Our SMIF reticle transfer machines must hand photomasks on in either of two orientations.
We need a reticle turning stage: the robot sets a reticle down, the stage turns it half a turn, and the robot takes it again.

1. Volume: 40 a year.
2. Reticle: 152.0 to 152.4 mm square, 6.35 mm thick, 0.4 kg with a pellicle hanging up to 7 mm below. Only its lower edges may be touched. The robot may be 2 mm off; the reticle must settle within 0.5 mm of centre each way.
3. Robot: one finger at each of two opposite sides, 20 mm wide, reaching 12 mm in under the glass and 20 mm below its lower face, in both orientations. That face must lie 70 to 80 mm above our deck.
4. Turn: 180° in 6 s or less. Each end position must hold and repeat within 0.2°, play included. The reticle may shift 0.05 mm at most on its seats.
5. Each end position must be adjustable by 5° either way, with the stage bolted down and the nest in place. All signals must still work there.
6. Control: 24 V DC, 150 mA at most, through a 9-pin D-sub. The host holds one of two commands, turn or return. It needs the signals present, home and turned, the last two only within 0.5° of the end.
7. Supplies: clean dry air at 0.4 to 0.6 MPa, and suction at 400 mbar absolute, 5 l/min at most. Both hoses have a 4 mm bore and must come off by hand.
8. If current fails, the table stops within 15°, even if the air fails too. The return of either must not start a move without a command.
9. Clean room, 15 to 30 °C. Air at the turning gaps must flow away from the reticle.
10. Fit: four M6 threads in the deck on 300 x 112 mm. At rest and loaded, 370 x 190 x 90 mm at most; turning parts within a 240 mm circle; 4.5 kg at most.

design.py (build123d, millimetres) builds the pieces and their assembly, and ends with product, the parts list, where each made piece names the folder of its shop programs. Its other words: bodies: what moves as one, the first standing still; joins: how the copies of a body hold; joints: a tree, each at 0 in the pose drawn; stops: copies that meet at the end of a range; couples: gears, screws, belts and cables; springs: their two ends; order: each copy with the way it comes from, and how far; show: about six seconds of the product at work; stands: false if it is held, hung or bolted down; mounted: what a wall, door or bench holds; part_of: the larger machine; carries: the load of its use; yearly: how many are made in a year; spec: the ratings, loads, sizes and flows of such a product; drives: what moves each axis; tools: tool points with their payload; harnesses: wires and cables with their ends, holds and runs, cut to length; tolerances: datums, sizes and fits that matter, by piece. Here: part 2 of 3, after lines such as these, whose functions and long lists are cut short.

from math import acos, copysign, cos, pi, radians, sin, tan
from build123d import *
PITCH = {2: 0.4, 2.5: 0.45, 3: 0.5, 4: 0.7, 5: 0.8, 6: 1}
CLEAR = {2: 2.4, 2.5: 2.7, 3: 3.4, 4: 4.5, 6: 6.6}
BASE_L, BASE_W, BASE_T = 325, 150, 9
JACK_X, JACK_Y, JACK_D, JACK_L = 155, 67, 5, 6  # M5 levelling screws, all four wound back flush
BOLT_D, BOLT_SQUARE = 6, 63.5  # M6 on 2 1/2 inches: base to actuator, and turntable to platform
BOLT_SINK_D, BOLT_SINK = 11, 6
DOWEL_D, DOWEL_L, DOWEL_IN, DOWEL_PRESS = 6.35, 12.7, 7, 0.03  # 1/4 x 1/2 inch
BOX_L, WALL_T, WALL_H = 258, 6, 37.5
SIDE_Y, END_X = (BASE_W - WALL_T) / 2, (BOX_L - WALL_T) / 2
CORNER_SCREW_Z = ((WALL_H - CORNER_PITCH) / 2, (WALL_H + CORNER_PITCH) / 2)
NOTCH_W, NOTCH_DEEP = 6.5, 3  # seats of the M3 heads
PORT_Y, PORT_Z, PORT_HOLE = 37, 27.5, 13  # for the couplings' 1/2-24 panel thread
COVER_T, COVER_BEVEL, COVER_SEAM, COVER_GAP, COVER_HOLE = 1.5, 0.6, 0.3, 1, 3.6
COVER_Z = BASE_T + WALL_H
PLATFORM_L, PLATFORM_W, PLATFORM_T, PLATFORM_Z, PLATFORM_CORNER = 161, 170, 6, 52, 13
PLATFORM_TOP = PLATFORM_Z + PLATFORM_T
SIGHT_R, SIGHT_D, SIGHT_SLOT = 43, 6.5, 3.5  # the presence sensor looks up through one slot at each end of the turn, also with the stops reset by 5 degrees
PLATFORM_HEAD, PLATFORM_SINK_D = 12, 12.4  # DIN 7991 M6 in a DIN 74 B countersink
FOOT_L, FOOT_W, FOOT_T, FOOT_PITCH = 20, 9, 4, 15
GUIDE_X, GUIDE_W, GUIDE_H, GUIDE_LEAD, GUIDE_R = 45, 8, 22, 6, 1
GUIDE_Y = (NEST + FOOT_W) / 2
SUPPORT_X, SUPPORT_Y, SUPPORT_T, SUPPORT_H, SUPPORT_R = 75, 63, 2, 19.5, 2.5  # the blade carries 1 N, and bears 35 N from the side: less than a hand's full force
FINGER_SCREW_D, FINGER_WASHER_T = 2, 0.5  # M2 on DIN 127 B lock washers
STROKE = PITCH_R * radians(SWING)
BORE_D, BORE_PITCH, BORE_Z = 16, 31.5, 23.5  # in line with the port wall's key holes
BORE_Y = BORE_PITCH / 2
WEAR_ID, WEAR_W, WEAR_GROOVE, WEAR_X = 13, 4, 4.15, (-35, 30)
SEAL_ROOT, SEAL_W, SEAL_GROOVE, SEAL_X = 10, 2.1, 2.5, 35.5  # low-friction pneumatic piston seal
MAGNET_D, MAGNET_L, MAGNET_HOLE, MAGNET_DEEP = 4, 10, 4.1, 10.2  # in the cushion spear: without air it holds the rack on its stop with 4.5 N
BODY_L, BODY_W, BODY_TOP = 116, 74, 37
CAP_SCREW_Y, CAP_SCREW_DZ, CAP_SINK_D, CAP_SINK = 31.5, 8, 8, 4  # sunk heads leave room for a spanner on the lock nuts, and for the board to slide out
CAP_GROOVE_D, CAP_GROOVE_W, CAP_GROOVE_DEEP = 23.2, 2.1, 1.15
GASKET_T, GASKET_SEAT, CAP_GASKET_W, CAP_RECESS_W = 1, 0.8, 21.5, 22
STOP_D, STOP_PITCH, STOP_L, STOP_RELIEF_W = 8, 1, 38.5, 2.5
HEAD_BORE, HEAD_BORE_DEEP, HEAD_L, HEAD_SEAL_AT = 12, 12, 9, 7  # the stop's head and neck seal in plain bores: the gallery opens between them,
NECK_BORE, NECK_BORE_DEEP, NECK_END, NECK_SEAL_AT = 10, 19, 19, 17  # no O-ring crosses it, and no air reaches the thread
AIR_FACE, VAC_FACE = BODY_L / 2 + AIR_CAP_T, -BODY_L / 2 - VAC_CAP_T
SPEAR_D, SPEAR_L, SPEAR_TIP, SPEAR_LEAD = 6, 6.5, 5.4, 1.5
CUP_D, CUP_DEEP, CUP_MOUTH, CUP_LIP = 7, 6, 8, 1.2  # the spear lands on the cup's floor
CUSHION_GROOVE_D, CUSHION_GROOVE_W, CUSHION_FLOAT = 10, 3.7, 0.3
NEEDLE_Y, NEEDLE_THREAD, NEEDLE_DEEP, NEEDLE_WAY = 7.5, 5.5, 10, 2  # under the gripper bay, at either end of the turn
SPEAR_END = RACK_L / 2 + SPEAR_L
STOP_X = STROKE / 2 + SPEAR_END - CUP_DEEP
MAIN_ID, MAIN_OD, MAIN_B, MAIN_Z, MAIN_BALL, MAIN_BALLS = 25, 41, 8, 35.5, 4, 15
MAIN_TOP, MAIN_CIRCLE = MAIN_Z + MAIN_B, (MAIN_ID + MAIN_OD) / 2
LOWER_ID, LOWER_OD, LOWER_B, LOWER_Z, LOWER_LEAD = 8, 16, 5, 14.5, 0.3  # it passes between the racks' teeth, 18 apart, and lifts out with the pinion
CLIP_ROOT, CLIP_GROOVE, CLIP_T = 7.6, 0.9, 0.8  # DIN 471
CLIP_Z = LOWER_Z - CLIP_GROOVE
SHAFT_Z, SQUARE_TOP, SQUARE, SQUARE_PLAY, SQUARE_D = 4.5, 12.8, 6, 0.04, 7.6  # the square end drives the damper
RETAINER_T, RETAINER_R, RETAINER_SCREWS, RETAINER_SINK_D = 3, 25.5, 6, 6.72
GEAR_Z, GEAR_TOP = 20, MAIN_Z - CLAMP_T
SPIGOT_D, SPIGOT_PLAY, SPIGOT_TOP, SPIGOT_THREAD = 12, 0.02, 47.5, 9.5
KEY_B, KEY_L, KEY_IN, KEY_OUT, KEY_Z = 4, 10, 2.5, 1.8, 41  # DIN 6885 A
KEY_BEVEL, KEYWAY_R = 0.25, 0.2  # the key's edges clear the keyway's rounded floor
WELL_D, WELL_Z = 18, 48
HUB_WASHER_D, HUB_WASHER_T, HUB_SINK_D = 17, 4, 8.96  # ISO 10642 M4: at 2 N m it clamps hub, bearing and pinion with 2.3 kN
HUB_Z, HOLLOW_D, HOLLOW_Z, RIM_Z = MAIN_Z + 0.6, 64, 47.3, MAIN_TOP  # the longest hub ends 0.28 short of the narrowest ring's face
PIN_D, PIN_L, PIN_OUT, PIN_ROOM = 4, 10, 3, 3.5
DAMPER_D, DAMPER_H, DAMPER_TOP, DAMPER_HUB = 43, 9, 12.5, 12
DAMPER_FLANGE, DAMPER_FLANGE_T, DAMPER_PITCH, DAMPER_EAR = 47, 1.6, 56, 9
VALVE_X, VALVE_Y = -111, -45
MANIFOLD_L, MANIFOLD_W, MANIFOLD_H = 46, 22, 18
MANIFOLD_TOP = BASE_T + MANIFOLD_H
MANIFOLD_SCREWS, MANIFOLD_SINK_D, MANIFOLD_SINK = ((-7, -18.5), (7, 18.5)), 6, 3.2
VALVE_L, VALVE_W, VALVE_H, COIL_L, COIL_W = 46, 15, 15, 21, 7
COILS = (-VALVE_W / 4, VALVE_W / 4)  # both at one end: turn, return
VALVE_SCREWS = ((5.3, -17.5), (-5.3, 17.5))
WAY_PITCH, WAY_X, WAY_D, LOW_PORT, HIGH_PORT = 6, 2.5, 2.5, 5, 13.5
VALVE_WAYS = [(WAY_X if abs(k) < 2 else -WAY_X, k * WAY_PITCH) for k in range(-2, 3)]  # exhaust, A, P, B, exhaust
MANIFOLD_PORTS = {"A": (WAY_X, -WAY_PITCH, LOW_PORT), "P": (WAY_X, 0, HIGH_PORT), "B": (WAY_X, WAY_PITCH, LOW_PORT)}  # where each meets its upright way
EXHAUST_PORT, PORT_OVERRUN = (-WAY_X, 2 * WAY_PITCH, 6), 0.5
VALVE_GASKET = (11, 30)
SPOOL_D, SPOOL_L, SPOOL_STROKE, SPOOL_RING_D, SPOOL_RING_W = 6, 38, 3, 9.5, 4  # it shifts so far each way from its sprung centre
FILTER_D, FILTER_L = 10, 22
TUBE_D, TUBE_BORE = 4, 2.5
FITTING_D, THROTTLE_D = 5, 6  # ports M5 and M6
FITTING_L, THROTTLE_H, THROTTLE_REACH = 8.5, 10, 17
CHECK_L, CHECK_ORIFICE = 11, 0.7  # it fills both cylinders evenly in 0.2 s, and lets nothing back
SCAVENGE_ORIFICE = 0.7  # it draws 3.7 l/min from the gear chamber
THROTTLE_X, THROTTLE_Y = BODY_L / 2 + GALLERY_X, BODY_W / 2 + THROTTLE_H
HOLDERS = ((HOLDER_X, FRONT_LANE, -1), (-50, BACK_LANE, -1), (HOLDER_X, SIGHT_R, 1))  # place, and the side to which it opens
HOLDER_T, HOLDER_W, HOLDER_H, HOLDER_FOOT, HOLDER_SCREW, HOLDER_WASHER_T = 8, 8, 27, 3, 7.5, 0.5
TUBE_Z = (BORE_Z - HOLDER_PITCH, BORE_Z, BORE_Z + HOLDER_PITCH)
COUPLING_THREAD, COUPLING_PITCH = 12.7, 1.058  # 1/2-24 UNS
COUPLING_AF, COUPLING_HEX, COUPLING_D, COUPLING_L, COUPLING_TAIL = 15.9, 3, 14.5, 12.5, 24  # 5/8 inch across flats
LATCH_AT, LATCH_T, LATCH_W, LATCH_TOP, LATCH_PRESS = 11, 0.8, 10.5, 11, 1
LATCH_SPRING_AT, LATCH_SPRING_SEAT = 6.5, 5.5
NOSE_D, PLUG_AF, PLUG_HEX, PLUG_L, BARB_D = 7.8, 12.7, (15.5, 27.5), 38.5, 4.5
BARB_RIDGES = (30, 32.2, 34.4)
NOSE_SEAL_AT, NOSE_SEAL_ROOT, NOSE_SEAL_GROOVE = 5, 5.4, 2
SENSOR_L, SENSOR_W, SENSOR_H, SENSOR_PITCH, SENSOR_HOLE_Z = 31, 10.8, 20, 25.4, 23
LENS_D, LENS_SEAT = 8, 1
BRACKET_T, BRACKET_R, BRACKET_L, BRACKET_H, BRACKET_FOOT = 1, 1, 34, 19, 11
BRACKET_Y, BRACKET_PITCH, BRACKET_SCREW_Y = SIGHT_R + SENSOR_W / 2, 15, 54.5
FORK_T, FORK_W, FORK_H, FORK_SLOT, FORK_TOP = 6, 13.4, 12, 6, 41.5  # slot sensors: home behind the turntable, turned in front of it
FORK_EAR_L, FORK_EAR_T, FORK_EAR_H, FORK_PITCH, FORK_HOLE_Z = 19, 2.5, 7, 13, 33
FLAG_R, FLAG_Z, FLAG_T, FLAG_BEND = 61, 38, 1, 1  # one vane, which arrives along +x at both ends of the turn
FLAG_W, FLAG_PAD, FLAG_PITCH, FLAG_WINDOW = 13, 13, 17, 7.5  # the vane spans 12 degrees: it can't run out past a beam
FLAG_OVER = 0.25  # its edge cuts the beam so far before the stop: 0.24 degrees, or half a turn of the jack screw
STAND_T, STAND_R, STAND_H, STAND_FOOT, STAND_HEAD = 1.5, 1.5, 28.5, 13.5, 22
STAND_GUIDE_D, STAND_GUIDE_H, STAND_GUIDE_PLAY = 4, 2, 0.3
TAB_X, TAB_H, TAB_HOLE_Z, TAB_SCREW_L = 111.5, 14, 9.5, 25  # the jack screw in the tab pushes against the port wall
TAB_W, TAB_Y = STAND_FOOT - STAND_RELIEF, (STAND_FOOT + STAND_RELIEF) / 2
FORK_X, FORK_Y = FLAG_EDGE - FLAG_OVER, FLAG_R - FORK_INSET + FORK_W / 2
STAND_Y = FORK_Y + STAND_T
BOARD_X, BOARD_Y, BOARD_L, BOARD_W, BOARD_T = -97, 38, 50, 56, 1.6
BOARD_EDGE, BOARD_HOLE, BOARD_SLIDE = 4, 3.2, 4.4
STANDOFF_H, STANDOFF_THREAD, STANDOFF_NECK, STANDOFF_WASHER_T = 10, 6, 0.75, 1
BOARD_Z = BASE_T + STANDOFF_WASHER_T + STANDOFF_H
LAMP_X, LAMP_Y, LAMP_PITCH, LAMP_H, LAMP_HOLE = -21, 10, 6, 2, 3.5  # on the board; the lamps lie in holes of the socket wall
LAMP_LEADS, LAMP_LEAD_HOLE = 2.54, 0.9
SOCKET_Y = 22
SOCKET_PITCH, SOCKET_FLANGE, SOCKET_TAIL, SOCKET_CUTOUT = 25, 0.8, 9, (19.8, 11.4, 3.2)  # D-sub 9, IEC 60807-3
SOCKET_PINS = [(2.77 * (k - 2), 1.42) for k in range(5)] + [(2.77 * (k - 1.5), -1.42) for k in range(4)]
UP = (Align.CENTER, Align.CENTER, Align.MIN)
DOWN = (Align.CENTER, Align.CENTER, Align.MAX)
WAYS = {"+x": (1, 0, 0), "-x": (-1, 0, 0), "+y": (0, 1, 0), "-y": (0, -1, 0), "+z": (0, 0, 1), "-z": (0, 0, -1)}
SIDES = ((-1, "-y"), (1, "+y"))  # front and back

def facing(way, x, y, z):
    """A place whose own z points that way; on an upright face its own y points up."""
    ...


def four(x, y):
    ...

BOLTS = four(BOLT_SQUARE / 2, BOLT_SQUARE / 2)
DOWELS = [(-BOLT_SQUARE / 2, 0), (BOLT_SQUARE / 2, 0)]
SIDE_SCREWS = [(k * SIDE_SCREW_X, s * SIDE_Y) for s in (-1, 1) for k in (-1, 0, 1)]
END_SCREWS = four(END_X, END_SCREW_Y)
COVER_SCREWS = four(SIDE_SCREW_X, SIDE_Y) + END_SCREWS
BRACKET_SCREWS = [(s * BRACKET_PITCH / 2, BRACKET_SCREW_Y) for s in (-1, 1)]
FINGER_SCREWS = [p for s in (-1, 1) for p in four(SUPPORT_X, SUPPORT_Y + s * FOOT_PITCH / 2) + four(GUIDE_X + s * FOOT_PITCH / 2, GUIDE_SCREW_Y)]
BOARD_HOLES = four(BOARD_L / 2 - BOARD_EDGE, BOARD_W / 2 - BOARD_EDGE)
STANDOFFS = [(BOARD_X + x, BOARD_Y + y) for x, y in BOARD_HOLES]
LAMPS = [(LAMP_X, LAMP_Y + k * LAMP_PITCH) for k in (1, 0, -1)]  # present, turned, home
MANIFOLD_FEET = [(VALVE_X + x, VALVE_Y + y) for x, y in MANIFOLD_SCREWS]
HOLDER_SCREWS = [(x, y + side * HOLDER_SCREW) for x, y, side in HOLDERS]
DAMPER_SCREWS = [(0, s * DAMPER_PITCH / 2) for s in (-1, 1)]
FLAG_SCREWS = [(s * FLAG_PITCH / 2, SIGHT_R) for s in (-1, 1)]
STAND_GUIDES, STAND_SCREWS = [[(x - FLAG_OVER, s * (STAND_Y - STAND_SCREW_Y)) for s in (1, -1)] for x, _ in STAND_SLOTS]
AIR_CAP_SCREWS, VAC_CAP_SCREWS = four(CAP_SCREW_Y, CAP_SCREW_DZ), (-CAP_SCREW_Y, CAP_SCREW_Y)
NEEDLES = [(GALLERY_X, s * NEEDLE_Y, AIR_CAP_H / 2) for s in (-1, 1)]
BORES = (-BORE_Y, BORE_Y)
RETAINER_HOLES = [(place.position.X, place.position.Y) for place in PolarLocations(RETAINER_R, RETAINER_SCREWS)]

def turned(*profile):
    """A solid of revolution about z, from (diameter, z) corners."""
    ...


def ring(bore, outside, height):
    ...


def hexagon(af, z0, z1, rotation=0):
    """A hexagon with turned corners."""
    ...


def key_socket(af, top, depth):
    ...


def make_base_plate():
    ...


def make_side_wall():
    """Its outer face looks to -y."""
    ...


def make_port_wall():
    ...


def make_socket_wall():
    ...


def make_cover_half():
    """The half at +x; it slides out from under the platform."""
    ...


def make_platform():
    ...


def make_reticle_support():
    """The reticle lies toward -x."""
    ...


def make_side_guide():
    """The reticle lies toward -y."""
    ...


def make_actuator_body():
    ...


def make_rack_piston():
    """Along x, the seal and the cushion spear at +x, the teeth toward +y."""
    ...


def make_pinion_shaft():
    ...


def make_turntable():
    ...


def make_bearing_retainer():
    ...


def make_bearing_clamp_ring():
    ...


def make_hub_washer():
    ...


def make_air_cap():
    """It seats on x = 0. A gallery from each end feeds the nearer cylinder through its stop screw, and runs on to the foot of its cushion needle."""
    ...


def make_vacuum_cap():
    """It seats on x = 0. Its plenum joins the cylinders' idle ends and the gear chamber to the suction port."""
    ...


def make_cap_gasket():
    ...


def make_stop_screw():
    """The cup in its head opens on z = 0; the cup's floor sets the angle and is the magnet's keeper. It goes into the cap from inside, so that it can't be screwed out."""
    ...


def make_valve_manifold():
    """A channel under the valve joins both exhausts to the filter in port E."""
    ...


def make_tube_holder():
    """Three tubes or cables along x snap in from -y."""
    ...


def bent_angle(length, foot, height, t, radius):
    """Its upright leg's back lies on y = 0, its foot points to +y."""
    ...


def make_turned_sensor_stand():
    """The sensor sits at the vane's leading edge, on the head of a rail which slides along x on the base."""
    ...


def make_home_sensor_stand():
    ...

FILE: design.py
def make_sensor_flag():
    """Its pad lies under z = 0, round the turntable's back sight slot; the vane hangs from it, centred on x = 0."""
    outside = FLAG_R + FLAG_T / 2
    with BuildPart() as flag:
        with Locations(Location((0, outside, 0), (180, 0, 0))):
            add(bent_angle(FLAG_W, outside - SIGHT_R, RIM_Z - FLAG_Z, FLAG_T, FLAG_BEND))
        with Locations((0, SIGHT_R)):
            Box(2 * FLAG_W, FLAG_PAD, FLAG_T, align=DOWN)
        with BuildSketch():
            with Locations((0, SIGHT_R)):
                SlotCenterToCenter(SIGHT_SLOT, FLAG_WINDOW)
        extrude(amount=-FLAG_T, mode=Mode.SUBTRACT)
        with Locations(*FLAG_SCREWS):
            Hole(CLEAR[3] / 2)
    return flag.part


def make_sensor_bracket():
    with BuildPart() as bracket:
        add(bent_angle(BRACKET_L, BRACKET_FOOT, BRACKET_H, BRACKET_T, BRACKET_R))
        with Locations(*[(x, y - BRACKET_Y) for x, y in BRACKET_SCREWS], *[facing("+y", s * SENSOR_PITCH / 2, 0, SENSOR_HOLE_Z - BASE_T) for s in (-1, 1)]):
            Hole(CLEAR[3] / 2)
    return bracket.part


def make_interface_board():
    with BuildPart() as board:
        with BuildSketch():
            Rectangle(BOARD_L, BOARD_W)
            with Locations(*BOARD_HOLES):
                Circle(BOARD_HOLE / 2, mode=Mode.SUBTRACT)
            with Locations(*LAMPS), GridLocations(0, LAMP_LEADS, 1, 2):
                Circle(LAMP_LEAD_HOLE / 2, mode=Mode.SUBTRACT)
        extrude(amount=BOARD_T)
    return board.part


# ---------------------------------------------------------------- Bought: fasteners

def shank(d, length):
    return (d, PITCH[d] * 0.6 - length), (d - PITCH[d] * 1.2, -length), (0, -length)


def cap_screw(d, length):
    """ISO 4762"""
    head, key = {2: (3.8, 1.5), 2.5: (4.5, 2), 3: (5.5, 2.5), 4: (7, 3), 6: (10, 5)}[d]
    with BuildPart() as screw:
        add(turned((0, d), (head - 0.17 * d, d), (head, 0.9 * d), (head, 0), (d, 0), *shank(d, length)))
        add(key_socket(key, d, 0.55 * d), mode=Mode.SUBTRACT)
    return screw.part


def countersunk_screw(d, length, head, key):
    with BuildPart() as screw:
        add(turned((0, 0), (head, 0), (d, (d - head) / 2), *shank(d, length)))
        add(key_socket(key, 0, 0.44 * d), mode=Mode.SUBTRACT)
    return screw.part


def set_screw(d, length):
    """ISO 4026"""
    with BuildPart() as screw:
        add(turned((0, 0), (d, 0), *shank(d, length)))
        add(key_socket(d / 2, 0, 0.39 * length), mode=Mode.SUBTRACT)
    return screw.part


def cross_screw(length):
    """ISO 7045 M3"""
    with BuildPart() as screw:
        add(turned((0, 2.4), (5.6, 2.4), (5.6, 0), (3, 0), *shank(3, length)))
        fillet(screw.edges().filter_by(GeomType.CIRCLE).sort_by(Axis.Z)[-1], 1.3)
        for plane in (Plane.XZ, Plane.YZ):
            with BuildSketch(plane):
                Polygon((-0.5, 0.8), (0.5, 0.8), (1.6, 2.5), (-1.6, 2.5), align=None)
            extrude(amount=0.35, both=True, mode=Mode.SUBTRACT)
    return screw.part


def make_button_screw():
    """ISO 7380 M3x6"""
    with BuildPart() as screw:
        add(turned((0, 1.65), (5.7, 1.65), (5.7, 0), (3, 0), *shank(3, 6)))
        fillet(screw.edges().filter_by(GeomType.CIRCLE).sort_by(Axis.Z)[-1], 1.4)
        add(key_socket(2, 1.65, 1.1), mode=Mode.SUBTRACT)
    return screw.part


def hexagon_screw(length):
    """ISO 4017 M3"""
    with BuildPart() as screw:
        add(turned((0, 0), (3, 0), *shank(3, length)))
        add(hexagon(5.5, 0, 2))
    return screw.part


def make_shoulder_screw():
    """DIN 923 M3; its shoulder stands on z = 0."""
    top = STAND_GUIDE_H + 1.8
    with BuildPart() as screw:
        add(turned((0, top), (7, top), (7, STAND_GUIDE_H), (STAND_GUIDE_D, STAND_GUIDE_H), (STAND_GUIDE_D, 0), (3, 0), *shank(3, 4.5)))
        with Locations((0, 0, top)):
            Box(7, 0.8, 0.9, align=DOWN, mode=Mode.SUBTRACT)
    return screw.part


def lock_washer(bore, outside, height):
    """A split ring, pressed flat."""
    with BuildPart() as washer:
        add(ring(bore, outside, height))
        Box(0.3, outside, height, align=(Align.CENTER, Align.MAX, Align.MIN), mode=Mode.SUBTRACT)
    return washer.part


def nut(d, af, height):
    with BuildPart() as part:
        add(hexagon(af, 0, height))
        Hole(d / 2)
    return part.part


def pin(d, length, bevel):
    with BuildPart() as part:
        Cylinder(d / 2, length, align=UP)
        chamfer(part.edges().filter_by(GeomType.CIRCLE), bevel)
    return part.part


def standoff(af, height, stud, depth):
    """M3, male and female."""
    neck = 3 - 1.3 * PITCH[3]
    with BuildPart() as post:
        Cylinder(0.59 * af, height, align=UP)
        chamfer(post.edges().filter_by(GeomType.CIRCLE), 0.08 * af)
        with BuildSketch():
            RegularPolygon(af / 2, 6, major_radius=False, rotation=30)
        extrude(amount=height, mode=Mode.INTERSECT)
        add(turned((0, 0), (neck, 0), (neck, -STANDOFF_NECK), (3, -STANDOFF_NECK), *shank(3, stud)))
        with Locations((0, 0, height)):
            Cylinder(3 / 2, depth, align=DOWN, mode=Mode.SUBTRACT)
    return post.part


def make_circlip():
    """DIN 471 8 x 0.8, as it sits in its groove."""
    root, back, lug, lug_w, gap = CLIP_ROOT / 2, 1.5, 3.2, 2.4, 2
    with BuildPart() as clip:
        with BuildSketch():
            with Locations((0, 0.2 * back)):
                Circle(root + 0.8 * back)
            Rectangle(gap + 2 * lug_w, CLIP_ROOT, align=(Align.CENTER, Align.MAX))
            Circle(root + lug, mode=Mode.INTERSECT)
            Circle(root, mode=Mode.SUBTRACT)
            Rectangle(gap, CLIP_ROOT, align=(Align.CENTER, Align.MAX), mode=Mode.SUBTRACT)
            with Locations((0, -5.2)), GridLocations(gap + lug_w, 0, 2, 1):
                Circle(1.2 / 2, mode=Mode.SUBTRACT)
        extrude(amount=CLIP_T)
    return clip.part


def make_key():
    with BuildPart() as key:
        with BuildSketch():
            SlotOverall(KEY_L, KEY_B)
        extrude(amount=KEY_B)
        chamfer(key.faces().sort_by(Axis.Z)[0].edges() + key.faces().sort_by(Axis.Z)[-1].edges(), KEY_BEVEL)
    return key.part


# ---------------------------------------------------------------- Bought: bearings, seals and dampers

def main_bearing_ring(bore, outside):
    with BuildPart() as race:
        with BuildSketch(Plane.XZ):
            with Locations(((bore + outside) / 4, MAIN_B / 2)):
                Rectangle((outside - bore) / 2, MAIN_B)
            chamfer(vertices(), 0.3)
            with Locations((MAIN_CIRCLE / 2, MAIN_B / 2)):
                Circle(MAIN_BALL * 0.52, mode=Mode.SUBTRACT)
        revolve(axis=Axis.Z)
    return race.part


def make_main_bearing_balls():
    with BuildPart() as balls:
        with BuildSketch(Plane.XZ):
            with Locations((MAIN_CIRCLE / 2, MAIN_B / 2 + MAIN_BALL * 0.2)):
                Rectangle(MAIN_BALL * 0.35, MAIN_BALL * 0.8)
        revolve(axis=Axis.Z)
        with Locations((0, 0, MAIN_B / 2)), PolarLocations(MAIN_CIRCLE / 2, MAIN_BALLS):
            Sphere(MAIN_BALL / 2)
    return balls.part


def o_ring(bore, cord):
    with BuildPart() as seal:
        Torus((bore + cord) / 2, cord / 2)
    return seal.part


def make_piston_seal():
    """A foot and a sealing bead on a thin web, which gives: the bead presses lightly on the bore."""
    foot, web, bead, grip = 0.9, 0.6, 1.3, 0.17
    inside, outside = SEAL_ROOT / 2 - grip, BORE_D / 2 + grip
    with BuildPart() as seal:
        with BuildSketch(Plane.XZ):
            with Locations((inside + foot / 2, 0)):
                RectangleRounded(foot, SEAL_W, 0.4)
            with Locations(((inside + outside) / 2, 0)):
                Rectangle(outside - inside - foot, web)
            with Locations((outside - bead / 2, 0)):
                Circle(bead / 2)
        revolve(axis=Axis.Z)
    return seal.part


def make_damper_case():
    """It hangs under z = 0. The disc and its oil are left undrawn"""
    with BuildPart() as case:
        Cylinder(DAMPER_D / 2, DAMPER_H, align=DOWN)
        fillet(case.edges().sort_by(Axis.Z)[0], 1)
        with BuildSketch():
            Circle(DAMPER_FLANGE / 2)
            SlotCenterToCenter(DAMPER_PITCH, DAMPER_EAR, rotation=90)
            with Locations(*DAMPER_SCREWS):
                Circle(CLEAR[3] / 2, mode=Mode.SUBTRACT)
        extrude(amount=-DAMPER_FLANGE_T)
        Hole(DAMPER_HUB / 2 + 0.05)
    return case.part


def make_damper_rotor():
    with BuildPart() as rotor:
        with BuildSketch():
            Circle(DAMPER_HUB / 2)
            Rectangle(SQUARE, SQUARE, mode=Mode.SUBTRACT)
        extrude(amount=-DAMPER_H)
    return rotor.part


def make_cushion_seal():
    """Its groove begins on z = 0. The cushion's air presses its back onto the groove's flank; supply air lifts it off, and passes round it and through its notches."""
    outside, front, notch, lip, grip = CUSHION_GROOVE_D - 2 * CUSHION_FLOAT, CUSHION_FLOAT, 0.7, 1.3, 0.5
    with BuildPart() as seal:
        add(turned((SPEAR_D - grip, lip), (SPEAR_D + grip, notch), (CUP_D, notch), (CUP_D + grip, 2), (CUP_MOUTH, front), (outside, front),
                   (outside, CUSHION_GROOVE_W), (SPEAR_D + grip, CUSHION_GROOVE_W)))
        with PolarLocations(CUP_MOUTH / 2, 4):
            Box(2, 1.5, notch, align=UP, mode=Mode.SUBTRACT)
    return seal.part


def make_wear_ring():
    with BuildPart() as band:
        Cylinder(BORE_D / 2 - 0.025, WEAR_W)
        Hole(WEAR_ID / 2)
        Box(0.8, BORE_D, WEAR_W, align=(Align.CENTER, Align.MIN, Align.CENTER), mode=Mode.SUBTRACT)
    return band.part


# ---------------------------------------------------------------- Bought: air

def make_coupling_socket():
    """z points out of the wall, y up."""
    with BuildPart() as socket:
        add(turned((0, -COUPLING_TAIL), (8, -COUPLING_TAIL), (8, -14), (COUPLING_THREAD - 1.2, -14), (COUPLING_THREAD, -13.4), (COUPLING_THREAD, 0),
                   (COUPLING_D, 0), (COUPLING_D, COUPLING_L - 0.5), (COUPLING_D - 1, COUPLING_L), (0, COUPLING_L)))
        add(hexagon(COUPLING_AF, 0, COUPLING_HEX))
        Cylinder(NOSE_D / 2 + 0.05, COUPLING_L, align=UP, mode=Mode.SUBTRACT)
        Hole(TUBE_BORE / 2)
        with Locations((0, 0, LATCH_AT - 0.05)):  # the latch's T-slot
            Box(LATCH_W + 0.1, COUPLING_AF, LATCH_T + 0.1, align=UP, mode=Mode.SUBTRACT)
            Box(LATCH_W - 1.4, COUPLING_AF, COUPLING_L, align=UP, mode=Mode.SUBTRACT)
        with Locations(facing("+y", 0, LATCH_SPRING_SEAT, LATCH_SPRING_AT)):
            Cylinder(1.9, COUPLING_D, align=UP, mode=Mode.SUBTRACT)
    return socket.part


def make_coupling_latch():
    neck, pad = 6.6, 7.4
    with BuildPart() as latch:
        with BuildSketch(Plane.XY.offset(LATCH_AT)):
            half = [(LATCH_W / 2, -5.5), (LATCH_W / 2, 7.2), (neck / 2, 8.6), (neck / 2, LATCH_TOP)]
            Polygon(*half, *[(-x, y) for x, y in reversed(half)], align=None)
            fillet(vertices().group_by(Axis.Y)[-2], 1.5)
            with Locations((0, LATCH_PRESS)):
                Circle(NOSE_D / 2 + 0.35, mode=Mode.SUBTRACT)
        extrude(amount=LATCH_T)
        fillet(latch.edges().filter_by(Axis.X).group_by(Axis.Y)[-1].sort_by(Axis.Z)[-1], 0.7)
        with BuildSketch(Plane.XZ.offset(-LATCH_TOP)):  # thumb pad
            with Locations((0, LATCH_AT - pad / 2)):
                RectangleRounded(LATCH_W, pad, 3.4)
            with Locations((0, LATCH_AT)):
                Rectangle(neck, pad / 2, align=(Align.CENTER, Align.MAX))
        extrude(amount=LATCH_T)
    return latch.part


def make_coupling_plug():
    """Its barb takes tube of 6 x 4 or 1/4 x 1/8 inch."""
    collar, stem, groove = COUPLING_L + 0.2, BARB_D - 0.8, NOSE_D - 1.5
    start, end = PLUG_HEX
    with BuildPart() as plug:
        add(turned((0, 1), (NOSE_D - 2, 1), (NOSE_D, 3), (NOSE_D, LATCH_AT - 0.05), (groove, LATCH_AT - 0.05), (groove, collar),
                   (PLUG_AF - 0.3, collar), (PLUG_AF - 0.3, start - 0.8), (10, start - 0.8), (10, end), (stem, end),
                   *[(d, z) for z in BARB_RIDGES for d in (stem, BARB_D)], (3.1, PLUG_L), (0, PLUG_L)))
        add(hexagon(PLUG_AF, start, end, rotation=30))
        with Locations((0, 0, NOSE_SEAL_AT - NOSE_SEAL_GROOVE / 2)):
            add(ring(NOSE_SEAL_ROOT, PLUG_AF, NOSE_SEAL_GROOVE), mode=Mode.SUBTRACT)
        Cylinder(TUBE_BORE / 2, PLUG_L, align=UP, mode=Mode.SUBTRACT)
    return plug.part


def tube_port(length):
    """Barrel and release collar of a push-in port."""
    return turned((0, 0), (7.8, 0), (7.8, length - 2), (5.8, length - 2), (5.8, length - 1), (7.6, length - 1), (7.6, length), (0, length))


def port_stud(d):
    with BuildPart() as stud:
        add(turned((0, 0), (d, 0), *shank(d, 4)))
        add(hexagon(d + 2, 0, 3.5))
    return stud.part


def sleeved_barb(end):
    """A sleeve clamps the tube on the barb."""
    return turned((0, end - 5), (5.6, end - 5), (5.6, end), (TUBE_D, end), (TUBE_D, end - 4.5), (3.2, end - 4.5), (3.2, end), (0, end))


def make_straight_fitting():
    with BuildPart() as fitting:
        add(port_stud(FITTING_D))
        add(sleeved_barb(FITTING_L))
        Hole(TUBE_BORE / 2)
    return fitting.part


def make_check_valve():
    """Air passes from the barb through the orifice to the thread, and not back. The poppet is left undrawn"""
    barrel = CHECK_L - 5
    with BuildPart() as valve:
        add(port_stud(FITTING_D))
        Cylinder(3.3, barrel, align=UP)
        add(sleeved_barb(CHECK_L))
        Hole(TUBE_BORE / 2)
        with Locations((0, 0, barrel - 1)):
            add(ring(CHECK_ORIFICE, TUBE_D, 1))
    return valve.part


def make_scavenge_fitting():
    with BuildPart() as fitting:
        add(make_straight_fitting())
        add(ring(SCAVENGE_ORIFICE, TUBE_D, 1))
    return fitting.part


def make_throttle():
    """The tube enters from +x. Its needle meters the air out; air goes in freely."""
    with BuildPart() as throttle:
        add(port_stud(THROTTLE_D))
        add(turned((0, 3.5), (9.4, 3.5), (9.4, THROTTLE_H + 4.2), (8.4, THROTTLE_H + 4.7), (0, THROTTLE_H + 4.7)))
        with Locations(facing("+x", 0, 0, THROTTLE_H)):
            add(tube_port(THROTTLE_REACH))
            Cylinder(TUBE_BORE / 2, THROTTLE_REACH, align=UP, mode=Mode.SUBTRACT)
        with Locations((0, 0, THROTTLE_H + 2)):
            Cylinder(1.4, 2 * THROTTLE_H, align=DOWN, mode=Mode.SUBTRACT)
        with Locations((0, 0, THROTTLE_H + 4.7)):
            add(hexagon(7, 0, 2.5))  # the needle's lock nut
            add(turned((0, 0), (3, 0), (3, 6), (6.5, 6), (6.5, 9.5), (5.5, 10), (0, 10)))
    return throttle.part


def make_cushion_needle():
    """Air enters the side of its nose and leaves by the soft tip, which seals on the port's cone. The needle's point is left undrawn"""
    nose, way, top = 3, 1, 8
    apex = -NEEDLE_DEEP - 0.3 * (FITTING_D - PITCH[FITTING_D])
    with BuildPart() as needle:
        add(port_stud(FITTING_D))
        add(turned((0, top), (nose, top), (nose, apex + 0.3 * nose), (0, apex)))
        add(hexagon(5.5, 3.5, 5.3))  # lock nut
        with Locations((0, 0, top)):
            Box(nose, 0.6, 1, align=DOWN, mode=Mode.SUBTRACT)
        with Locations((0, 0, 2 * way - NEEDLE_DEEP)):
            Cylinder(way / 2, NEEDLE_DEEP, align=DOWN, mode=Mode.SUBTRACT)
            Cylinder(0.6 * way, 2 * nose, rotation=(90, 0, 0), mode=Mode.SUBTRACT)
    return needle.part


def make_exhaust_filter():
    """Its bundle of hollow fibres is left undrawn"""
    with BuildPart() as body:
        add(port_stud(FITTING_D))
        add(turned((0, 3.5), (FILTER_D - 2, 3.5), (FILTER_D, 4.5), (FILTER_D, FILTER_L), (0, FILTER_L)))
        Hole(TUBE_BORE / 2)
    return body.part


def make_valve_body():
    with BuildPart() as valve:
        Box(VALVE_W, VALVE_L, VALVE_H, align=UP)
        Box(VALVE_GASKET[0] + 0.4, VALVE_GASKET[1] + 0.4, GASKET_SEAT, align=UP, mode=Mode.SUBTRACT)
        with Locations(facing("+y", 0, -SPOOL_L / 2 - SPOOL_STROKE, VALVE_H / 2)):
            Cylinder(SPOOL_D / 2, VALVE_L, align=UP, mode=Mode.SUBTRACT)
        with Locations(*[facing("+y", 0, y, VALVE_H / 2) for _, y in VALVE_WAYS]):
            Cylinder(SPOOL_RING_D / 2, SPOOL_RING_W, mode=Mode.SUBTRACT)
        with Locations(*VALVE_WAYS):
            Cylinder(WAY_D / 2, VALVE_H / 2, align=UP, mode=Mode.SUBTRACT)
        with Locations(*VALVE_SCREWS):
            Hole(CLEAR[2.5] / 2)
    return valve.part


def make_valve_spool():
    """Along z from the valve's middle. Centred, it joins P to both A and B and shuts both exhausts. Its centring springs are left undrawn"""
    with BuildPart() as spool:
        Cylinder(1.25, SPOOL_L)
        for z, width in ((0, 1), (11, 3.5), (SPOOL_L / 2 - 0.75, 1.5)):
            with Locations((0, 0, -z), (0, 0, z)):
                Cylinder(SPOOL_D / 2 - 0.015, width)
    return spool.part


def make_valve_solenoid():
    with BuildPart() as coil:
        with Locations((0, (VALVE_L + COIL_L) / 2, VALVE_H / 2)):
            Box(COIL_W, COIL_L, VALVE_H - 1)
        fillet(coil.edges().filter_by(Axis.Y), 1.5)
        with Locations((0, VALVE_L / 2 + 4, VALVE_H)):  # manual override
            Cylinder(1.8, 2)
    return coil.part


def make_valve_gasket():
    with BuildPart() as gasket:
        Box(*VALVE_GASKET, GASKET_T, align=UP)
        with Locations(*VALVE_WAYS):
            Hole(WAY_D / 2)
    return gasket.part


# ---------------------------------------------------------------- Bought: electric

def make_slot_sensor():
    """Its ears lie against y = 0, its tips on z = 0; the beam crosses the slot 2 below them. The leads leave at +x."""
    hung = (Align.CENTER, Align.MAX, Align.MAX)
    with BuildPart() as sensor:
        Box(FORK_T, FORK_W, FORK_H, align=hung)
        with Locations((0, -FORK_W / 2)):
            Box(FORK_T, FORK_SLOT, FORK_SLOT, align=DOWN, mode=Mode.SUBTRACT)
        with BuildSketch(Plane.XZ):
            with Locations((0, FORK_HOLE_Z - FORK_TOP)):
                RectangleRounded(FORK_EAR_L, FORK_EAR_H, 2)
                with GridLocations(FORK_PITCH, 0, 2, 1):
                    Circle(1.6, mode=Mode.SUBTRACT)
        extrude(amount=FORK_EAR_T)
    return sensor.part


def make_presence_sensor():
    """It looks up from z = 0; the cable leaves at -x."""
    with BuildPart() as sensor:
        Box(SENSOR_L, SENSOR_W, SENSOR_H, align=DOWN)
        fillet(sensor.edges().filter_by(Axis.Y), 0.8)
        Cylinder(LENS_D / 2, LENS_SEAT, align=DOWN, mode=Mode.SUBTRACT)
        with Locations(*[facing("+y", s * SENSOR_PITCH / 2, 0, SENSOR_HOLE_Z - BODY_TOP) for s in (-1, 1)]):
            Hole(3 / 2)
    return sensor.part


def make_signal_lamp():
    """LED 3 mm. Its leads are bent into the board, whose top is z = 0; it shines toward -x."""
    reach, lead = 3.8, 0.5
    with BuildPart() as lamp:
        with Locations(facing("-x", -reach, 0, LAMP_H)):
            Cylinder(3.8 / 2, 1, align=UP)
            Cylinder(3 / 2, 5.2, align=UP)
        fillet(lamp.edges().filter_by(GeomType.CIRCLE).sort_by(Axis.X)[0], 1.4)
        with GridLocations(0, LAMP_LEADS, 1, 2), Locations((lead / 2, 0, LAMP_H + lead / 2)):
            Box(reach + lead, lead, lead, align=(Align.MAX, Align.CENTER, Align.MAX))
            Box(lead, lead, LAMP_H + BOARD_T + 1.5, align=(Align.MAX, Align.CENTER, Align.MAX))
    return lamp.part


def d_shape(width, height, radius):
    with BuildSketch() as shape:
        Trapezoid(width, height, 80, rotation=180)
        fillet(vertices(), radius)
    return shape.sketch

def make_host_socket():
    """The flange lies on z = 0, the solder cups point to -z."""
    with BuildPart() as socket:
        extrude(d_shape(18.6, 9.2, 2.6), amount=SOCKET_FLANGE + 6)
        extrude(d_shape(17.6, 8.3, 2.2), amount=SOCKET_FLANGE + 6, mode=Mode.SUBTRACT)
        extrude(d_shape(19.2, 10.7, 2.8), amount=-4.5)
        with BuildSketch():
            RectangleRounded(30.8, 12.5, 1)
            with GridLocations(SOCKET_PITCH, 0, 2, 1):
                Circle(1.6, mode=Mode.SUBTRACT)
        extrude(amount=SOCKET_FLANGE)
        with Locations(*SOCKET_PINS):
            Cylinder(0.5, 6, align=UP)
            Cylinder(0.8, SOCKET_TAIL, align=DOWN)
    return socket.part


# ---------------------------------------------------------------- Assembly, at home and without current: the back rack is on its stop
# Seals, gaskets and the retainer are drawn as they are before they are pressed

RACKS = [Location((-STROKE / 2, -BORE_Y, BORE_Z)), Location((STROKE / 2, BORE_Y, BORE_Z), (180, 0, 0))]
COUPLINGS = [facing("+x", BOX_L / 2, s * PORT_Y, PORT_Z) for s in (-1, 1)]  # air in front, suction behind
VALVE = Location((VALVE_X, VALVE_Y, MANIFOLD_TOP))
SOCKET = facing("-x", -BOX_L / 2, SOCKET_Y, PORT_Z)
PORTS = {name: facing("+x", VALVE_X + MANIFOLD_W / 2, VALVE_Y + y, BASE_T + z) for name, (_, y, z) in MANIFOLD_PORTS.items()}
PORTS["E"] = Location((VALVE_X, VALVE_Y, BASE_T)) * facing("+y", EXHAUST_PORT[0], MANIFOLD_L / 2, EXHAUST_PORT[2])
AIR_CAP = Location((BODY_L / 2, 0, BORE_Z))
STOPS = [facing("+x", STOP_X, y, BORE_Z) for y in BORES]
FORKS = [Location((FORK_X, s * FORK_Y, 0), (0, 0, turn)) for s, turn in ((1, 0), (-1, 180))]  # home, turned: on the stand's face, y outward
SQUEEZE = (GASKET_T - GASKET_SEAT) / 2

if __name__ == "__main__":
    side_wall, cover_half, support, guide = make_side_wall(), make_cover_half(), make_reticle_support(), make_side_guide()
    rack, stop_screw, holder = make_rack_piston(), make_stop_screw(), make_tube_holder()
    m2x8, m25x20, m4x10, m4x35, m6x12 = cap_screw(2, 8), cap_screw(2.5, 20), cap_screw(4, 10), cap_screw(4, 35), cap_screw(6, 12)
    m3x8, m3x12, m3x20, pan_screw, ear_screw = cap_screw(3, 8), cap_screw(3, 12), cap_screw(3, 20), cross_screw(6), cross_screw(4)
    platform_screw, retainer_screw = countersunk_screw(BOLT_D, 14, PLATFORM_HEAD, 4), countersunk_screw(3, 8, RETAINER_SINK_D, 2)
    jack_screw, button_screw, stop_nut = set_screw(JACK_D, JACK_L), make_button_screw(), nut(STOP_D, 13, 4)
    finger_washer, post_washer, holder_washer = lock_washer(2.1, 4.4, FINGER_WASHER_T), lock_washer(3.1, 5.6, STANDOFF_WASHER_T), ring(3.2, 7, HOLDER_WASHER_T)
    cushion_seal, cushion_needle, guide_screw, stand_jack = make_cushion_seal(), make_cushion_needle(), make_shoulder_screw(), hexagon_screw(TAB_SCREW_L)
    dowel, magnet = pin(DOWEL_D, DOWEL_L, 0.5), pin(MAGNET_D, MAGNET_L, 0.2)
    wear_ring, piston_seal, cap_seal, stop_seal, head_seal = make_wear_ring(), make_piston_seal(), o_ring(20, 1.5), o_ring(7.5, 1.5), o_ring(9.5, 1.5)
    coupling, latch, plug, plug_seal = make_coupling_socket(), make_coupling_latch(), make_coupling_plug(), o_ring(5.3, 1.5)
    coupling_nut, latch_spring = nut(COUPLING_THREAD, COUPLING_AF, COUPLING_HEX), ring(2.8, 3.6, LATCH_TOP - LATCH_T - LATCH_SPRING_SEAT)
    fitting, throttle, solenoid, slot_sensor = make_straight_fitting(), make_throttle(), make_valve_solenoid(), make_slot_sensor()
    board_post, jack_post, lamp = standoff(5.5, STANDOFF_H, STANDOFF_THREAD, STANDOFF_THREAD), standoff(4.75, 5, 5, 4), make_signal_lamp()

    assembly = Compound(children=[
        Location((0, 0, 0)) * make_base_plate(),  # Base plate-1
        Location((0, -SIDE_Y, BASE_T)) * side_wall,  # Side wall-1
        Location((0, SIDE_Y, BASE_T), (0, 0, 180)) * side_wall,  # Side wall-2
        Location((END_X, 0, BASE_T)) * make_port_wall(),  # Port wall-1
        Location((-END_X, 0, BASE_T)) * make_socket_wall(),  # Socket wall-1
        Location((0, 0, COVER_Z)) * cover_half,  # Cover half-1
        Location((0, 0, COVER_Z), (0, 0, 180)) * cover_half,  # Cover half-2
        *[Location((x, y, JACK_L)) * jack_screw for x, y in four(JACK_X, JACK_Y)],  # Levelling screw
        *[facing("-z", x, y, NOTCH_DEEP) * m3x12 for x, y in END_SCREWS + SIDE_SCREWS],  # Wall screw
        *[facing(way, s * END_X, side * (BASE_W / 2 - NOTCH_DEEP), BASE_T + z) * m3x8
          for side, way in SIDES for s in (-1, 1) for z in CORNER_SCREW_Z],  # Corner screw
        *[Location((x, y, COVER_Z + COVER_T)) * pan_screw for x, y in COVER_SCREWS],  # Cover screw

        Location((0, 0, PLATFORM_Z)) * make_platform(),  # Platform-1
        *[Location((x, y, PLATFORM_TOP - (PLATFORM_SINK_D - PLATFORM_HEAD) / 2), (0, 0, 30)) * platform_screw for x, y in BOLTS],  # Platform screw
        *[Location((x, y, PLATFORM_TOP), (0, 0, 0 if x > 0 else 180)) * support for x, y in four(SUPPORT_X, SUPPORT_Y)],  # Reticle support
        *[Location((x, y, PLATFORM_TOP), (0, 0, 0 if y > 0 else 180)) * guide for x, y in four(GUIDE_X, GUIDE_Y)],  # Side guide
        *[Location((x, y, PLATFORM_TOP + FOOT_T)) * finger_washer for x, y in FINGER_SCREWS],  # Nest washer
        *[Location((x, y, PLATFORM_TOP + FOOT_T + FINGER_WASHER_T)) * m2x8 for x, y in FINGER_SCREWS],  # Nest screw

        Location((0, 0, 0)) * make_actuator_body(),  # Actuator body-1
        *[Location((x, y, BASE_T + DOWEL_IN - DOWEL_L)) * dowel for x, y in DOWELS],  # Body dowel
        *[facing("-z", x, y, BOLT_SINK) * m6x12 for x, y in BOLTS],  # Body screw
        *[place * rack for place in RACKS],  # Rack piston
        *[place * facing("+x", x, 0, 0) * wear_ring for place in RACKS for x in WEAR_X],  # Wear ring
        *[place * facing("+x", SEAL_X, 0, 0) * piston_seal for place in RACKS],  # Piston seal
        *[place * facing("+x", SPEAR_END - MAGNET_DEEP, 0, 0) * magnet for place in RACKS],  # Piston magnet
        Location((0, 0, 0)) * make_pinion_shaft(),  # Pinion shaft-1
        Location((0, 0, LOWER_Z)) * ring(LOWER_ID, 10.6, LOWER_B),  # Lower bearing inner ring-1
        Location((0, 0, LOWER_Z)) * ring(10.8, LOWER_OD, LOWER_B),  # Lower bearing outer ring-1
        Location((0, 0, CLIP_Z)) * make_circlip(),  # Circlip-1
        Location((0, 0, GEAR_TOP)) * make_bearing_clamp_ring(),  # Bearing clamp ring-1
        Location((0, 0, MAIN_Z)) * main_bearing_ring(MAIN_ID, MAIN_CIRCLE - 0.6 * MAIN_BALL),  # Main bearing inner ring-1
        Location((0, 0, MAIN_Z)) * main_bearing_ring(MAIN_CIRCLE + 0.6 * MAIN_BALL, MAIN_OD),  # Main bearing outer ring-1
        Location((0, 0, MAIN_Z)) * make_main_bearing_balls(),  # Main bearing balls-1
        Location((0, 0, MAIN_TOP)) * make_bearing_retainer(),  # Bearing retainer-1
        *[Location((x, y, MAIN_TOP + RETAINER_T)) * retainer_screw for x, y in RETAINER_HOLES],  # Retainer screw
        facing("+x", SPIGOT_D / 2 - KEY_IN, 0, KEY_Z) * Rotation(0, 0, 90) * make_key(),  # Key-1
        Location((0, 0, 0)) * make_turntable(),  # Turntable-1
        Location((0, 0, WELL_Z)) * make_hub_washer(),  # Hub washer-1
        Location((0, 0, WELL_Z + HUB_WASHER_T)) * countersunk_screw(4, 12, HUB_SINK_D, 2.5),  # Hub screw, thread lock-1
        Location((SIGHT_R, 0, PLATFORM_Z + PIN_OUT - PIN_L)) * pin(PIN_D, PIN_L, 0.4),  # Clocking pin-1
        Location((0, 0, RIM_Z)) * make_sensor_flag(),  # Sensor flag-1
        *[facing("-z", x, y, RIM_Z - FLAG_T) * button_screw for x, y in FLAG_SCREWS],  # Flag screw, thread lock
        Location((0, 0, DAMPER_TOP)) * make_damper_case(),  # Damper case-1
        Location((0, 0, DAMPER_TOP)) * make_damper_rotor(),  # Damper rotor-1
        *[facing("-z", x, y, DAMPER_TOP - DAMPER_FLANGE_T) * button_screw for x, y in DAMPER_SCREWS],  # Damper screw, thread lock

        AIR_CAP * make_air_cap(),  # Air cap-1
        *[facing("+x", (BODY_L + CAP_GROOVE_DEEP) / 2, y, BORE_Z) * cap_seal for y in BORES],  # Cap seal
        *[facing("+x", AIR_FACE - CAP_SINK, y, BORE_Z + dz) * m4x35 for y, dz in AIR_CAP_SCREWS],  # Air cap screw
        *[place * stop_screw for place in STOPS],  # Stop screw
        *[place * Location((0, 0, NECK_SEAL_AT)) * stop_seal for place in STOPS],  # Stop seal
        *[place * Location((0, 0, HEAD_SEAL_AT)) * head_seal for place in STOPS],  # Stop head seal
        *[place * Location((0, 0, CUP_LIP)) * cushion_seal for place in STOPS],  # Cushion seal
        *[AIR_CAP * Location(at) * cushion_needle for at in NEEDLES],  # Cushion needle
        *[facing("+x", AIR_FACE, y, BORE_Z) * Rotation(0, 0, 30) * stop_nut for y in BORES],  # Stop lock nut
        Location((-BODY_L / 2, 0, BORE_Z)) * make_vacuum_cap(),  # Vacuum cap-1
        facing("-x", SQUEEZE - BODY_L / 2, 0, BORE_Z) * make_cap_gasket(),  # Cap gasket-1
        *[facing("-x", VAC_FACE + CAP_SINK, y, BORE_Z) * m4x10 for y in VAC_CAP_SCREWS],  # Vacuum cap screw

        *[place * coupling for place in COUPLINGS],  # Coupling socket
        *[place * latch for place in COUPLINGS],  # Coupling latch
        *[place * facing("+y", 0, LATCH_SPRING_SEAT, LATCH_SPRING_AT) * latch_spring for place in COUPLINGS],  # Latch spring
        *[place * plug for place in COUPLINGS],  # Coupling plug
        *[place * Location((0, 0, NOSE_SEAL_AT)) * plug_seal for place in COUPLINGS],  # Plug seal
        *[place * Location((0, 0, -WALL_T - COUPLING_HEX)) * coupling_nut for place in COUPLINGS],  # Coupling nut
        Location((VALVE_X, VALVE_Y, BASE_T)) * make_valve_manifold(),  # Valve manifold-1
        *[Location((x, y, MANIFOLD_TOP - MANIFOLD_SINK)) * m3x20 for x, y in MANIFOLD_FEET],  # Manifold screw
        VALVE * make_valve_body(),  # Valve body-1
        *[VALVE * Location((x, 0, 0)) * solenoid for x in COILS],  # Valve solenoid
        VALVE * facing("+y", 0, 0, VALVE_H / 2) * make_valve_spool(),  # Valve spool-1
        VALVE * Location((0, 0, -SQUEEZE)) * make_valve_gasket(),  # Valve gasket-1
        *[VALVE * Location((x, y, VALVE_H)) * m25x20 for x, y in VALVE_SCREWS],  # Valve screw
        *[PORTS[name] * fitting for name in "AB"],  # Straight fitting
        PORTS["P"] * make_check_valve(),  # Supply check valve-1
        PORTS["E"] * make_exhaust_filter(),  # Exhaust filter-1
        facing("-x", VAC_FACE, 0, BORE_Z) * make_scavenge_fitting(),  # Scavenge fitting-1
        *[facing(way, THROTTLE_X, side * BODY_W / 2, BORE_Z) * Rotation(0, 0, 0 if side > 0 else 180) * throttle for side, way in SIDES],  # Throttle
        *[Location((x, y, BASE_T), (0, 0, 0 if side < 0 else 180)) * holder for x, y, side in HOLDERS],  # Tube holder
        *[Location((x, y, BASE_T + HOLDER_FOOT)) * holder_washer for x, y in HOLDER_SCREWS],  # Holder washer
        *[Location((x, y, BASE_T + HOLDER_FOOT + HOLDER_WASHER_T)) * m3x8 for x, y in HOLDER_SCREWS],  # Holder screw

        Location((-FLAG_OVER, STAND_Y, BASE_T)) * make_home_sensor_stand(),  # Home sensor stand-1
        Location((-FLAG_OVER, -STAND_Y, BASE_T)) * make_turned_sensor_stand(),  # Turned sensor stand-1
        *[Location((x, y, BASE_T)) * guide_screw for x, y in STAND_GUIDES],  # Stand guide screw
        *[facing("-x", BOX_L / 2 - WALL_T - TAB_SCREW_L, s * (STAND_Y - TAB_Y), BASE_T + TAB_HOLE_Z) * stand_jack for s in (1, -1)],  # Stand jack screw
        *[Location((x, y, BASE_T + STAND_T)) * holder_washer for x, y in STAND_SCREWS],  # Stand washer
        *[Location((x, y, BASE_T + STAND_T + HOLDER_WASHER_T)) * pan_screw for x, y in STAND_SCREWS],  # Stand screw
        *[place * Location((0, 0, FORK_TOP)) * slot_sensor for place in FORKS],  # Slot sensor
        *[place * facing("-y", s * FORK_PITCH / 2, -FORK_EAR_T, FORK_HOLE_Z) * ear_screw for place in FORKS for s in (-1, 1)],  # Slot sensor screw
        Location((0, BRACKET_Y, BASE_T)) * make_sensor_bracket(),  # Sensor bracket-1
        *[Location((x, y, BASE_T + BRACKET_T)) * pan_screw for x, y in BRACKET_SCREWS],  # Bracket screw
        Location((0, SIGHT_R, BODY_TOP)) * make_presence_sensor(),  # Presence sensor-1
        Location((0, SIGHT_R, BODY_TOP - LENS_SEAT)) * pin(LENS_D - 0.1, LENS_SEAT - 0.1, 0.1),  # Sensor lens-1
        *[facing("+y", s * SENSOR_PITCH / 2, BRACKET_Y + BRACKET_T, SENSOR_HOLE_Z) * m3x8 for s in (-1, 1)],  # Sensor screw
        *[Location((x, y, BASE_T)) * post_washer for x, y in STANDOFFS],  # Standoff washer
        *[Location((x, y, BASE_T + STANDOFF_WASHER_T)) * board_post for x, y in STANDOFFS],  # Standoff
        Location((BOARD_X, BOARD_Y, BOARD_Z)) * make_interface_board(),  # Interface board-1
        *[Location((BOARD_X + x, BOARD_Y + y, BOARD_Z + BOARD_T)) * lamp for x, y in LAMPS],  # Signal lamp
        *[Location((x, y, BOARD_Z + BOARD_T)) * pan_screw for x, y in STANDOFFS],  # Board screw
        SOCKET * make_host_socket(),  # Host socket-1
        *[SOCKET * Location((s * SOCKET_PITCH / 2, 0, SOCKET_FLANGE)) * jack_post for s in (-1, 1)],  # Jack post
    ])


# ---------------------------------------------------------------- Product

ALUMINIUM, BLACK, AMBER, HARD_COAT = "aluminium 6061-T6", "#2b292c anodised aluminium", "#b8993f plastic", "#6b675a anodised aluminium"
COUPLING = "panel quick coupling with thumb latch, 1/8 flow, 1/2-24, 4 mm tube, with hose barb plug, vacuum to 10 bar"
SOLENOID_VALVE = "pneumatic solenoid valve 5/3, pressure centre, spring centred, 15 mm, base mounted, two pilot coils, 24 V DC 0.5 W, continuous duty"
DAMPER = "rotary disc damper 47 x 9, sealed, viscous, both ways, square bore 6, 0.5 N m at 20 rpm"
MAIN_BEARING = "thin section bearing 25 x 41 x 8, four-point, 2.9 kN"
PHOTO_SENSOR = "photoelectric sensor 10.8 x 31 x 20, coaxial spot, background suppression at 50 mm, PNP 24 V 0.5 W, with cable"


def made(folder, material, finish, **more):
    return {"folder": folder, "material": material, "finish": finish, **more}


def standard(name):
    return {"bought": name, "material": "stainless steel 304", "finish": "stainless steel"}


def bought(name, material, finish, grams, **more):
    return {"bought": name, "material": material, "finish": finish, "grams": grams, **more}


def thread(male, d, start, end, pitch=None):
    """Between two points, or two heights on the piece's axis."""
    start, end = [list(p) if isinstance(p, tuple) else [0, 0, p] for p in (start, end)]
    return {"male": male, "d": d, "pitch": pitch or PITCH[d], "from": start, "to": end}


def drawing(datums, *features):
    return {"general": "ISO 2768-mK", "datums": [list(at) for at in datums], "features": list(features)}


def fit(at, size, ra=0.8, **more):
    return {"at": list(at), "size": size, "ra": ra, **more}


def copies(name, last, first=1):
    return [f"{name}-{k}" for k in range(first, last + 1)]


def put(names, way=None, travel=30, **more):
    step = {"put": [names] if isinstance(names, str) else names, **more}
    return {**step, "from": list(WAYS[way]), "travel": travel} if way else step


def rack_group(name, k):
    return {"group": name, "steps": [
        put(f"Rack piston-{k}"),
        put(f"Piston magnet-{k}", "+x"),
        put(copies("Wear ring", 2 * k, 2 * k - 1), in_place="opened"),
        put(f"Piston seal-{k}", "+x"),
    ]}


def slide(name, body, at, way, travel, **more):
    return {"name": name, "type": "slide", "on": "frame", "moves": body, "at": list(at), "axis": list(WAYS[way]), "range": [0, travel], **more}


def tube_end(copy, place, reach):
    """The mouth of a fitting, which lies so far along the place's z."""
    plane = Plane(place)
    return {"on": copy, "by": "fitting", "at": list(plane.origin + plane.z_dir * reach), "out": list(plane.z_dir)}


def manifold_end(port):
    return tube_end(f"Straight fitting-{'AB'.index(port) + 1}", PORTS[port], FITTING_L)


def held(holder, level):
    return {"by": f"Tube holder-{holder}", "at": [*HOLDERS[holder - 1][:2], TUBE_Z[level]], "along": [1, 0, 0]}


def tube(name, start, end, run, **holds):
    return {"name": name, "after": "@port end", "ends": {"a": start, "b": end}, "holds": holds, "runs": [["a", *run, "b"]],
            "cables": [{"kind": f"black PU hose {TUBE_D}x{TUBE_BORE}", "d": TUBE_D, "from": "a", "to": "b"}]}


def board_end(ref):
    return {"board": "Interface board-1", "ref": ref}


def lead(copy, at, way, row):
    return {"on": copy, "by": "lead", "at": at, "out": list(WAYS[way]), "row": list(WAYS[row]), "pitch": 1.2}


def fork_lead(k):
    """The leads leave downward and hang in a loop, which lets the stand slide."""
    return lead(f"Slot sensor-{k}", list((FORKS[k - 1] * Location((0, -FORK_W / 4, FORK_TOP - FORK_H))).position), "-z", "+x")


# Air: clean dry air, 0.4 to 0.6 MPa, from the front coupling through a check valve to port P; A feeds the front cylinder, B the back one.
#   Both stand under pressure, and a coil moves the table by exhausting one of them through its throttle: the air comes on a second before the first command.
#   The exhaust, 0.05 l a stroke, leaves by a filter of its own inside the box.
# Suction: the back coupling draws on the gear chamber alone, through the scavenge fitting's orifice. No drive air enters this line, and the table runs without it.
# Current: 24 V DC, 80 mA, from the host on pins 1 and 2 of the D-sub, fused at 200 mA on the board (J1).
#   Valve coils, 21 mA, one at a time: switched by the board (J2) for as long as the host holds its command, turn on pin 6 or return on pin 7.
#   Slot sensors, 15 mA each (J3): turned on pin 4, home on pin 5. Presence sensor, 20 mA (J4): pin 3, valid at either end of the turn.
#   Each of the three lights a lamp beside the D-sub.
#   Frame ground, pin 8: static charge drains from the base through a standoff in its bare thread and the board's plated hole.
# Stop: the host's stop button and door interlocks cut the 24 V. The spool then springs to its centre and joins both cylinders, the equal pistons cancel,
#   and the damper stops the table within 4 degrees and 0.1 s (12 degrees and 0.7 s if the air is dumped too). It moves again only on a command.
#   Without current or air, the seals' friction holds it, and on a stop a magnet as well.
HOST_NETS = [("+24V_IN", "red", 0.1), ("GND", "black", 0.1), ("PRESENT", "grey", 0.01), ("TURNED", "violet", 0.01), ("HOME", "white", 0.01),
             ("TURN", "orange", 0.01), ("RETURN", "yellow", 0.01), ("FRAME", "green-yellow", 0)]
COIL_WIRES = [("TURN_COIL", "turn.2", "black"), ("+24V", "turn.1", "red"), ("+24V", "return.1", "red"), ("RETURN_COIL", "return.2", "white")]
FORK_WIRES = [("+24V", "turned.1", "brown"), ("TURNED", "turned.2", "black"), ("GND", "turned.3", "blue"),
              ("GND", "home.3", "blue"), ("HOME", "home.2", "black"), ("+24V", "home.1", "brown")]
